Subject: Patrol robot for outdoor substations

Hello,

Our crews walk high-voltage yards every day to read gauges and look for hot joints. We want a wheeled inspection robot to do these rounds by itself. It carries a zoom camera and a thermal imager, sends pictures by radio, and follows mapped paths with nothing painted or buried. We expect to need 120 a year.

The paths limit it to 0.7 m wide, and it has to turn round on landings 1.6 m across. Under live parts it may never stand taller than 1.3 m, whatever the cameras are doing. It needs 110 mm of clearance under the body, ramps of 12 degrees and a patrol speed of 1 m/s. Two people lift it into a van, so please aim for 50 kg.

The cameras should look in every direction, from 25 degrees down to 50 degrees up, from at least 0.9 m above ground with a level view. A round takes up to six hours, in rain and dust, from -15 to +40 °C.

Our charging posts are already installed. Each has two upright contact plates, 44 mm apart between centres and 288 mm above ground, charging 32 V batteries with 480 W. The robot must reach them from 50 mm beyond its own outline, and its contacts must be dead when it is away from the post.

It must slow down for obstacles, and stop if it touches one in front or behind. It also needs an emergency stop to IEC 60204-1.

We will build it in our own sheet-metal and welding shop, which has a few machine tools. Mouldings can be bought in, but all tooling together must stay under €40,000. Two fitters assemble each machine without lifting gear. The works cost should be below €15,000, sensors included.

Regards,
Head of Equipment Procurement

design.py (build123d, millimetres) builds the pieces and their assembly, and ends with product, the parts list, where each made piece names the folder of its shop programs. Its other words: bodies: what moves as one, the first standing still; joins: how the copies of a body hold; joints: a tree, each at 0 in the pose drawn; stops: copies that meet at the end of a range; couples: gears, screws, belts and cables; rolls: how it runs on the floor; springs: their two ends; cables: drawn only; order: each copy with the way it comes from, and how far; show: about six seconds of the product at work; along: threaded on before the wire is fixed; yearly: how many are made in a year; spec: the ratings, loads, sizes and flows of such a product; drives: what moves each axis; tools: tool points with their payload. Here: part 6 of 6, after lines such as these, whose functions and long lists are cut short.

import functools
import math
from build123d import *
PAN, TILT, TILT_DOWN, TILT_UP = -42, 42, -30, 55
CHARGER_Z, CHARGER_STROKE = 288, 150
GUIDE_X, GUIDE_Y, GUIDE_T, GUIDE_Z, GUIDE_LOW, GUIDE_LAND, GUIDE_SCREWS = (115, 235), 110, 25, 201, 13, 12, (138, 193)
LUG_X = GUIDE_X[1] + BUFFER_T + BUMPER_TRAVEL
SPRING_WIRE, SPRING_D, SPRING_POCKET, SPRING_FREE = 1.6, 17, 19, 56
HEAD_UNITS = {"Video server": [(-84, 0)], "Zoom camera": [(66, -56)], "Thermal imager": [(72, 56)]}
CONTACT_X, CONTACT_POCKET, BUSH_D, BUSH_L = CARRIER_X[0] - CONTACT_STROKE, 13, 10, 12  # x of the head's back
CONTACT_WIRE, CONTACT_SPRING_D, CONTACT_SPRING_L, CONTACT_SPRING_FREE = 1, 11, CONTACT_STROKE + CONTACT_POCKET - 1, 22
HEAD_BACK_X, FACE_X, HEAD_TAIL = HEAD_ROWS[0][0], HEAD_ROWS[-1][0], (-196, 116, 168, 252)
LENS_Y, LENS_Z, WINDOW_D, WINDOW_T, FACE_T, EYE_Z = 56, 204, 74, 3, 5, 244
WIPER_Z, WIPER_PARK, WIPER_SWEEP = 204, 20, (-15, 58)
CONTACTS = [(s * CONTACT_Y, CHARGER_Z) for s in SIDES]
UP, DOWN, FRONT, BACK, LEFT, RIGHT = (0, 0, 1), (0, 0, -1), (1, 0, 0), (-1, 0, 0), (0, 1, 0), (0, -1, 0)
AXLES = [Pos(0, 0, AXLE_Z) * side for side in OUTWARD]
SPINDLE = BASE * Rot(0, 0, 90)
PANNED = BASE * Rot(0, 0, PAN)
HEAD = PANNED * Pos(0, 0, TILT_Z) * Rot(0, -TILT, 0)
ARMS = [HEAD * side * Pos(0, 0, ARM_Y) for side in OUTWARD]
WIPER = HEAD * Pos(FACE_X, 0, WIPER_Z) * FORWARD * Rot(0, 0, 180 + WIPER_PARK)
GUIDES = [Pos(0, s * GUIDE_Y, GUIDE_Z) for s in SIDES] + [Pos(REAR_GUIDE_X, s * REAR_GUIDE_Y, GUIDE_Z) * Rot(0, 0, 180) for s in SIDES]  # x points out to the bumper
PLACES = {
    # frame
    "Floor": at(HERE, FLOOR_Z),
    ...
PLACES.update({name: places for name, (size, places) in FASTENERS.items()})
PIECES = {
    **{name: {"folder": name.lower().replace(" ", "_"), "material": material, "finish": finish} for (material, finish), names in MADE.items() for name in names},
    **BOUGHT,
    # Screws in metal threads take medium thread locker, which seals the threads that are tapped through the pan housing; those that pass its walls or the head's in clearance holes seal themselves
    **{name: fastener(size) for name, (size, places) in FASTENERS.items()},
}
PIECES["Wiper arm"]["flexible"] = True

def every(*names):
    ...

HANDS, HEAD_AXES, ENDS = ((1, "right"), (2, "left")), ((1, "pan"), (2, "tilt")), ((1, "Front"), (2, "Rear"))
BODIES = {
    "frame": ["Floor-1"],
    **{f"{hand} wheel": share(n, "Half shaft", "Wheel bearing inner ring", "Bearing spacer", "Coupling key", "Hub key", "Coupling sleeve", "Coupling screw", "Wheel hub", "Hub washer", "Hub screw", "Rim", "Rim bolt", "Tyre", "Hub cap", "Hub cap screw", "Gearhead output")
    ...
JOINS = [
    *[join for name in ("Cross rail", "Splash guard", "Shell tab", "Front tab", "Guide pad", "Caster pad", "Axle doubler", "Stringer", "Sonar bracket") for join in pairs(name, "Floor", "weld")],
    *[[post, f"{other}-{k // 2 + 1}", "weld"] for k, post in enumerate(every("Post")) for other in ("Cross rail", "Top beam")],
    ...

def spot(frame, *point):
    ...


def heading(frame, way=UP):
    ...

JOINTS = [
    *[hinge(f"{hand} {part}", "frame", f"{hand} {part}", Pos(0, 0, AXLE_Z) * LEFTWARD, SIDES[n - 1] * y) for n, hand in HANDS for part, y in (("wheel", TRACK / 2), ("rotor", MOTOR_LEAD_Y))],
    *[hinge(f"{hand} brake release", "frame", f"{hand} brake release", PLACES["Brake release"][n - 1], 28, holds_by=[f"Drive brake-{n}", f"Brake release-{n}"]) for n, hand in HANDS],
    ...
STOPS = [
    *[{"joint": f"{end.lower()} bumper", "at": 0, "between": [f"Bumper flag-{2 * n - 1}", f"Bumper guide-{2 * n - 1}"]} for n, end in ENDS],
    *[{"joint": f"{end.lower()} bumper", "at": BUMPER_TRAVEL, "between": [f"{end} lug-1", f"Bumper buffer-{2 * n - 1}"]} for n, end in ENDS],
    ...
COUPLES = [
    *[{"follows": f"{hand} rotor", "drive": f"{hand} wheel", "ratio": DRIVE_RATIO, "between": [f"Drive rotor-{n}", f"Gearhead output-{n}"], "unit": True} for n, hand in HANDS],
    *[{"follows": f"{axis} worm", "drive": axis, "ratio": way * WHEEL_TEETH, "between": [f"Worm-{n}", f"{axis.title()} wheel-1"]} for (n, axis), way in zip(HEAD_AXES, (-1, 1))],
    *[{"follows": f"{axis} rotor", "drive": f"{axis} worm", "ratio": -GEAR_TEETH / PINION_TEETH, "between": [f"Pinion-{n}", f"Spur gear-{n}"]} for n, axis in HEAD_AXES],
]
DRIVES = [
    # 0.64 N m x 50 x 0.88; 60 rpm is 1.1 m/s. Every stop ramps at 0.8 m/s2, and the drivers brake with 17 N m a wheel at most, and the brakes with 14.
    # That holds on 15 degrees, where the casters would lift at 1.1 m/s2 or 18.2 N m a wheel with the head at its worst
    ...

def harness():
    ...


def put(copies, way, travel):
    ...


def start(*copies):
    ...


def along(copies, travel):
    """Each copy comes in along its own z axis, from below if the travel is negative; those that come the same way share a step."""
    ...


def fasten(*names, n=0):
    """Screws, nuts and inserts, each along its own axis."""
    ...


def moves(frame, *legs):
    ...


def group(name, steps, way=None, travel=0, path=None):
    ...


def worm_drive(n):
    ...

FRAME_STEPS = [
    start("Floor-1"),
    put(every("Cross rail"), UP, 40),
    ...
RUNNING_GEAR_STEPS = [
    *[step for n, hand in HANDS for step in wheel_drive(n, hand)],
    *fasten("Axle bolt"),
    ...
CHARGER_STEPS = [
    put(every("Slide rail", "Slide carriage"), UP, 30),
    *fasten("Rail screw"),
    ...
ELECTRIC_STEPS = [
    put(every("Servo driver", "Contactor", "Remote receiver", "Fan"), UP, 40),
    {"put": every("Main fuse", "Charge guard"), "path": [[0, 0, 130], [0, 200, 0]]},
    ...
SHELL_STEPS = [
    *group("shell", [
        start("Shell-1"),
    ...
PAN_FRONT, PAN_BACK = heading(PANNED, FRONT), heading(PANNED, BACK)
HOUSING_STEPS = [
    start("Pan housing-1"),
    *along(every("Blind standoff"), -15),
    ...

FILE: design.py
HEAD_STEPS = [
    start("Head shell-1"),
    *fasten("Head back insert", "Visor insert"),
    *along(["Cable seal-2"], -15),
    *group("breather", [start("Breather cup-1"), *along(["Breather-1"], 15), *along(every("Breather nut"), 10)], path=moves(HEAD, (0, 0, 30), (0, 60, 0), (-110, 0, 0))),
    {"put": every("Camera spacer"), "path": moves(HEAD, (0, 0, 30), (-300, 0, 0))},
    *along(every("Pod lamp", "Microphone"), 55),
    *group("cameras", [start("Camera plate-1"), put(every(*HEAD_UNITS), heading(HEAD), 10), *fasten("Camera screw")], path=moves(HEAD, (0, 0, 5), (-320, 0, 0))),
    *fasten("Head front bolt"),
    *group("face", [
        start("Face panel-1"),
        *along(every("Camera window", "Infrared window", "Light sensor"), 10),
        *along(every("Wiper O-ring"), -15),
        put(every("Wiper servo", "Wiper shaft"), heading(HEAD, BACK), 25),
        *fasten("Servo screw"),
        *group("wiper", [start("Wiper arm-1"), *along(every("Wiper blade"), -10)], heading(WIPER), 10),
        *fasten("Wiper washer", "Wiper screw"),
    ], heading(HEAD, FRONT), 50),
    put(every("Head gasket"), heading(HEAD, BACK), 10),
    put(every("Head back"), heading(HEAD, BACK), 10),
    put(every("Visor washer"), heading(HEAD), 10),
    put(every("Visor"), heading(HEAD), 40),
    *fasten("Head back screw", "Visor screw"),
    put(every("Platform"), heading(HEAD, DOWN), 10),
    *fasten("Head bolt"),
]
PAN_TILT_STEPS = [
    start("Pan base-1"),
    put(every("Spindle"), DOWN, 110),
    *fasten("Spindle screw"),
    put(every("Riser"), DOWN, 45),
    *fasten("Base bolt"),
    *group("pan housing", HOUSING_STEPS, UP, 95),
    {"put": every("Pan key"), "path": moves(SPINDLE, (0, 0, 14), (8, 0, 0)) + moves(PANNED, (-110, 0, 0))},
    {"put": every("Lock washer"), "path": moves(PANNED, (0, 0, 12), (-110, 0, 0))},
    {"put": every("Locknut"), "path": moves(PANNED, (0, 0, 9.25), (-110, 0, 0))},  # tightened to 80 N m; then the washer's tab is bent up
    *group("slip ring", [start(*every("Slip ring", "Slip ring rotor")), put(every("Slip ring tube"), UP, 15)], DOWN, 240),  # its leads' contacts go into their plugs afterwards
    *fasten("Slip ring screw"),
    *group("tilt drive", worm_drive(2), PAN_BACK, 60),
    *fasten("Tilt carrier screw"),
    *along(every("Cover gasket"), 40),
    *along(every("Pan cover"), 20),
    *fasten("Pan cover screw"),
    *[{"put": [copy], "path": moves(place, (6, 0, 0), (0, 0, 60))} for copy, place in zip(every("Arm key"), PLACES["Arm key"])],
    *along(every("Tilt arm"), 20),
    put(["Cable seal-1", "Inline plug-2", "Inline plug-3"], heading(ARMS[0]), 35),
    *group("head", HEAD_STEPS, heading(HEAD), 30),
    *fasten("Platform screw", "Arm clamp screw"),
    *along(every("Arm cover"), 10),
    *fasten("Arm cover screw"),
]
CLOSING_STEPS = [
    *group("pan and tilt unit", PAN_TILT_STEPS, UP, 130),  # built and run in on the bench; four bolts under the top plate hold it
    {"put": every("Riser bolt"), "path": [[0, 0, -80], [420, 0, 0]]},
    *group("battery", [start("Battery tray-1"), put(every("Battery"), UP, 90)], DOWN, 95),
    *fasten("Battery screw"),
    *[step for n, hand in HANDS for out in [heading(AXLES[n - 1])] for step in (
        put([f"Hatch gasket-{n}"], out, 20), *group(f"{hand} hatch", [start(f"Hatch-{n}"), put([f"Hatch pull-{n}"], heading(AXLES[n - 1], DOWN), 10)], out, 25))],
    *along(every("Panel gasket"), 10),
    *along(every("Front panel"), 10),
    *fasten("Hatch screw", "Panel screw"),
]


product = {
    "name": "Substation inspection robot",
    "yearly": 120,
    "pieces": PIECES,
    "bodies": BODIES,
    "joins": JOINS,
    "joints": JOINTS,
    "stops": STOPS,
    "couples": COUPLES,
    "drives": DRIVES,
    "tools": [{"on": "Face panel-1", "at": spot(HEAD, FACE_X, 0, LENS_Z), "payload_kg": 0}],  # it carries only its own sensors
    "rolls": {"along": FRONT, "wheels": [[f"{hand} {wheel}", f"{tyre}-{n}"] for n, hand in HANDS for wheel, tyre in (("wheel", "Tyre"), ("caster wheel", "Caster tyre"))]},
    "springs": [
        *[{"copy": f"Bumper spring-{k}", "from": ["frame", spot(GUIDES[k - 1], GUIDE_X[1] - SPRING_POCKET, 0, 0)], "to": [f"{end.lower()} bumper", spot(GUIDES[k - 1], LUG_X, 0, 0)]}
          for n, end in ENDS for k in (2 * n - 1, 2 * n)],
        *[{"copy": f"Contact spring-{n}", "from": ["charger", [CONTACT_X + CONTACT_SPRING_L, *CONTACTS[n - 1]]], "to": [f"{hand} contact", [CONTACT_X, *CONTACTS[n - 1]]]} for n, hand in HANDS],
    ],
    # The body is a ventilated hood, sealed to the floor all round and to the charging slide; the fan draws filtered air and drives it out by the grilles, and the floor drains. Pan housing and head are closed, each with a breather.
    # Rails
    #   32 V, 30 A: battery > 30 A main fuse > main switch (red 7 mm); its minus > minus bar (black 7 mm) > drivers, power board and frame (green)
    #   charging, 15 A: left contact > charge guard > main switch, right contact > minus bar (6 mm silicone, clamped at both ends of their loop); the guard's diode leaves the contacts dead, and its fuse guards their leads; in frost the pack's board feeds its heater first
    #   32 V drive rail, 15 A rated and 26 A peak: contactor > both servo drivers (red and black 5 mm)
    #   32 V, 11 A peak: main switch (5 mm) > power board > computer (1 A), 12 V converter, and through the slip ring (7 and 5 mm) the head's motors (7.1 A peak, 8 A fuse, 10 A tracks, soft start of 2 A) and its cameras (1 A, 2 A fuse)
    #   12 V, 2.5 A: power board > scanner, motion controller with receiver and status lamp, push rod's bridge, fan, safety relay, K1, K2, contactor coil, bumper switches
    #   12 V, 2 A and 5 V in the head: head board > video server, cameras, lamp; encoders, home switches; the wiper has its own 12 V from the motors' rail
    # Motors, brakes and encoders
    #   wheel motors, 8 A rated and 17 A peak: servo drivers (orange 8 mm); their brakes and encoders: the same drivers (grey 4 mm); commands by CAN (violet)
    #   pan and tilt motors with encoders, 2.2 A rated and 3.5 A peak: two DRV8871 bridges on the head board (grey 4 mm)
    #   push rod: bridge in the motion controller (grey 4 mm); wiper servo and lamp: outputs of the video server (grey)
    # Inputs
    #   stop button (both channels) and the switches of both brake releases: safety relay (yellow); it drops if any of them opens, and cameras and encoders stay on (IEC 60204-1, category 1).
    #     At once: K1 and K2, force-guided and in series, cut pan, tilt and wiper; the push rod is cut; both limit inputs of the drivers fall, and the wheels ramp down in 1.4 s.
    #     After 2 s: the drivers' safe torque off and the contactor, and the brakes close. It stays off until an operator resets it by remote control or radio,
    #     and the reset passes only through the resting contacts of K1, K2 and the contactor, so a welded one is found at the next stop.
    #   front bumper's two switches, in series: forward limit input of both drivers; rear bumper's: reverse limit input (yellow, through the power board); the motion controller reads both.
    #     A pressed bumper stops only the motion toward it, so the robot backs off by itself. From 0.15 m/s it stands after 17 of the bumper's 20 mm.
    #   three sonars: motion controller (grey). The front lobes meet 0.3 m ahead and see 50 mm over the ground from 0.9 m on; an echo within 1.5 m brings the robot from 1.1 to 0.15 m/s in 0.9 m.
    #     It reverses, and swings its tail, at 0.15 m/s only.
    #   slide's touch and home switches, 433 MHz receiver: motion controller (grey); pan and tilt Hall switches: head board
    #   cameras, microphone, daylight sensor: video server > Ethernet (blue) through the tilt shaft and slip ring > computer
    #   scanner, radio bridge (powered over its Ethernet lead), motion controller, battery gauge, speaker: computer
    "cables": list(harness()),
    "order": [*FRAME_STEPS, *RUNNING_GEAR_STEPS, *CHARGER_STEPS, *ELECTRIC_STEPS, *SHELL_STEPS, *CLOSING_STEPS],
    "show": [
        {"move": {"roll": 500, "tilt": -TILT, "pan": -PAN}, "seconds": 1.6},
        {"move": {"pan": 130, "tilt": 10}, "seconds": 1.4},
        {"move": {"wiper": WIPER_SWEEP[1]}, "light": True, "seconds": 0.4},
        {"move": {"wiper": 0, "pan": -50, "tilt": -65}, "seconds": 1.4},
        {"move": {"roll": 0, "pan": 0, "tilt": 0}, "seconds": 1.2},
        {"move": {"charging slide": CHARGER_STROKE}, "seconds": 0.8},
    ],
    "spec": {"grams": 50000, "size": [1012, 594, None], "volts": 32, "watts": 480},
}
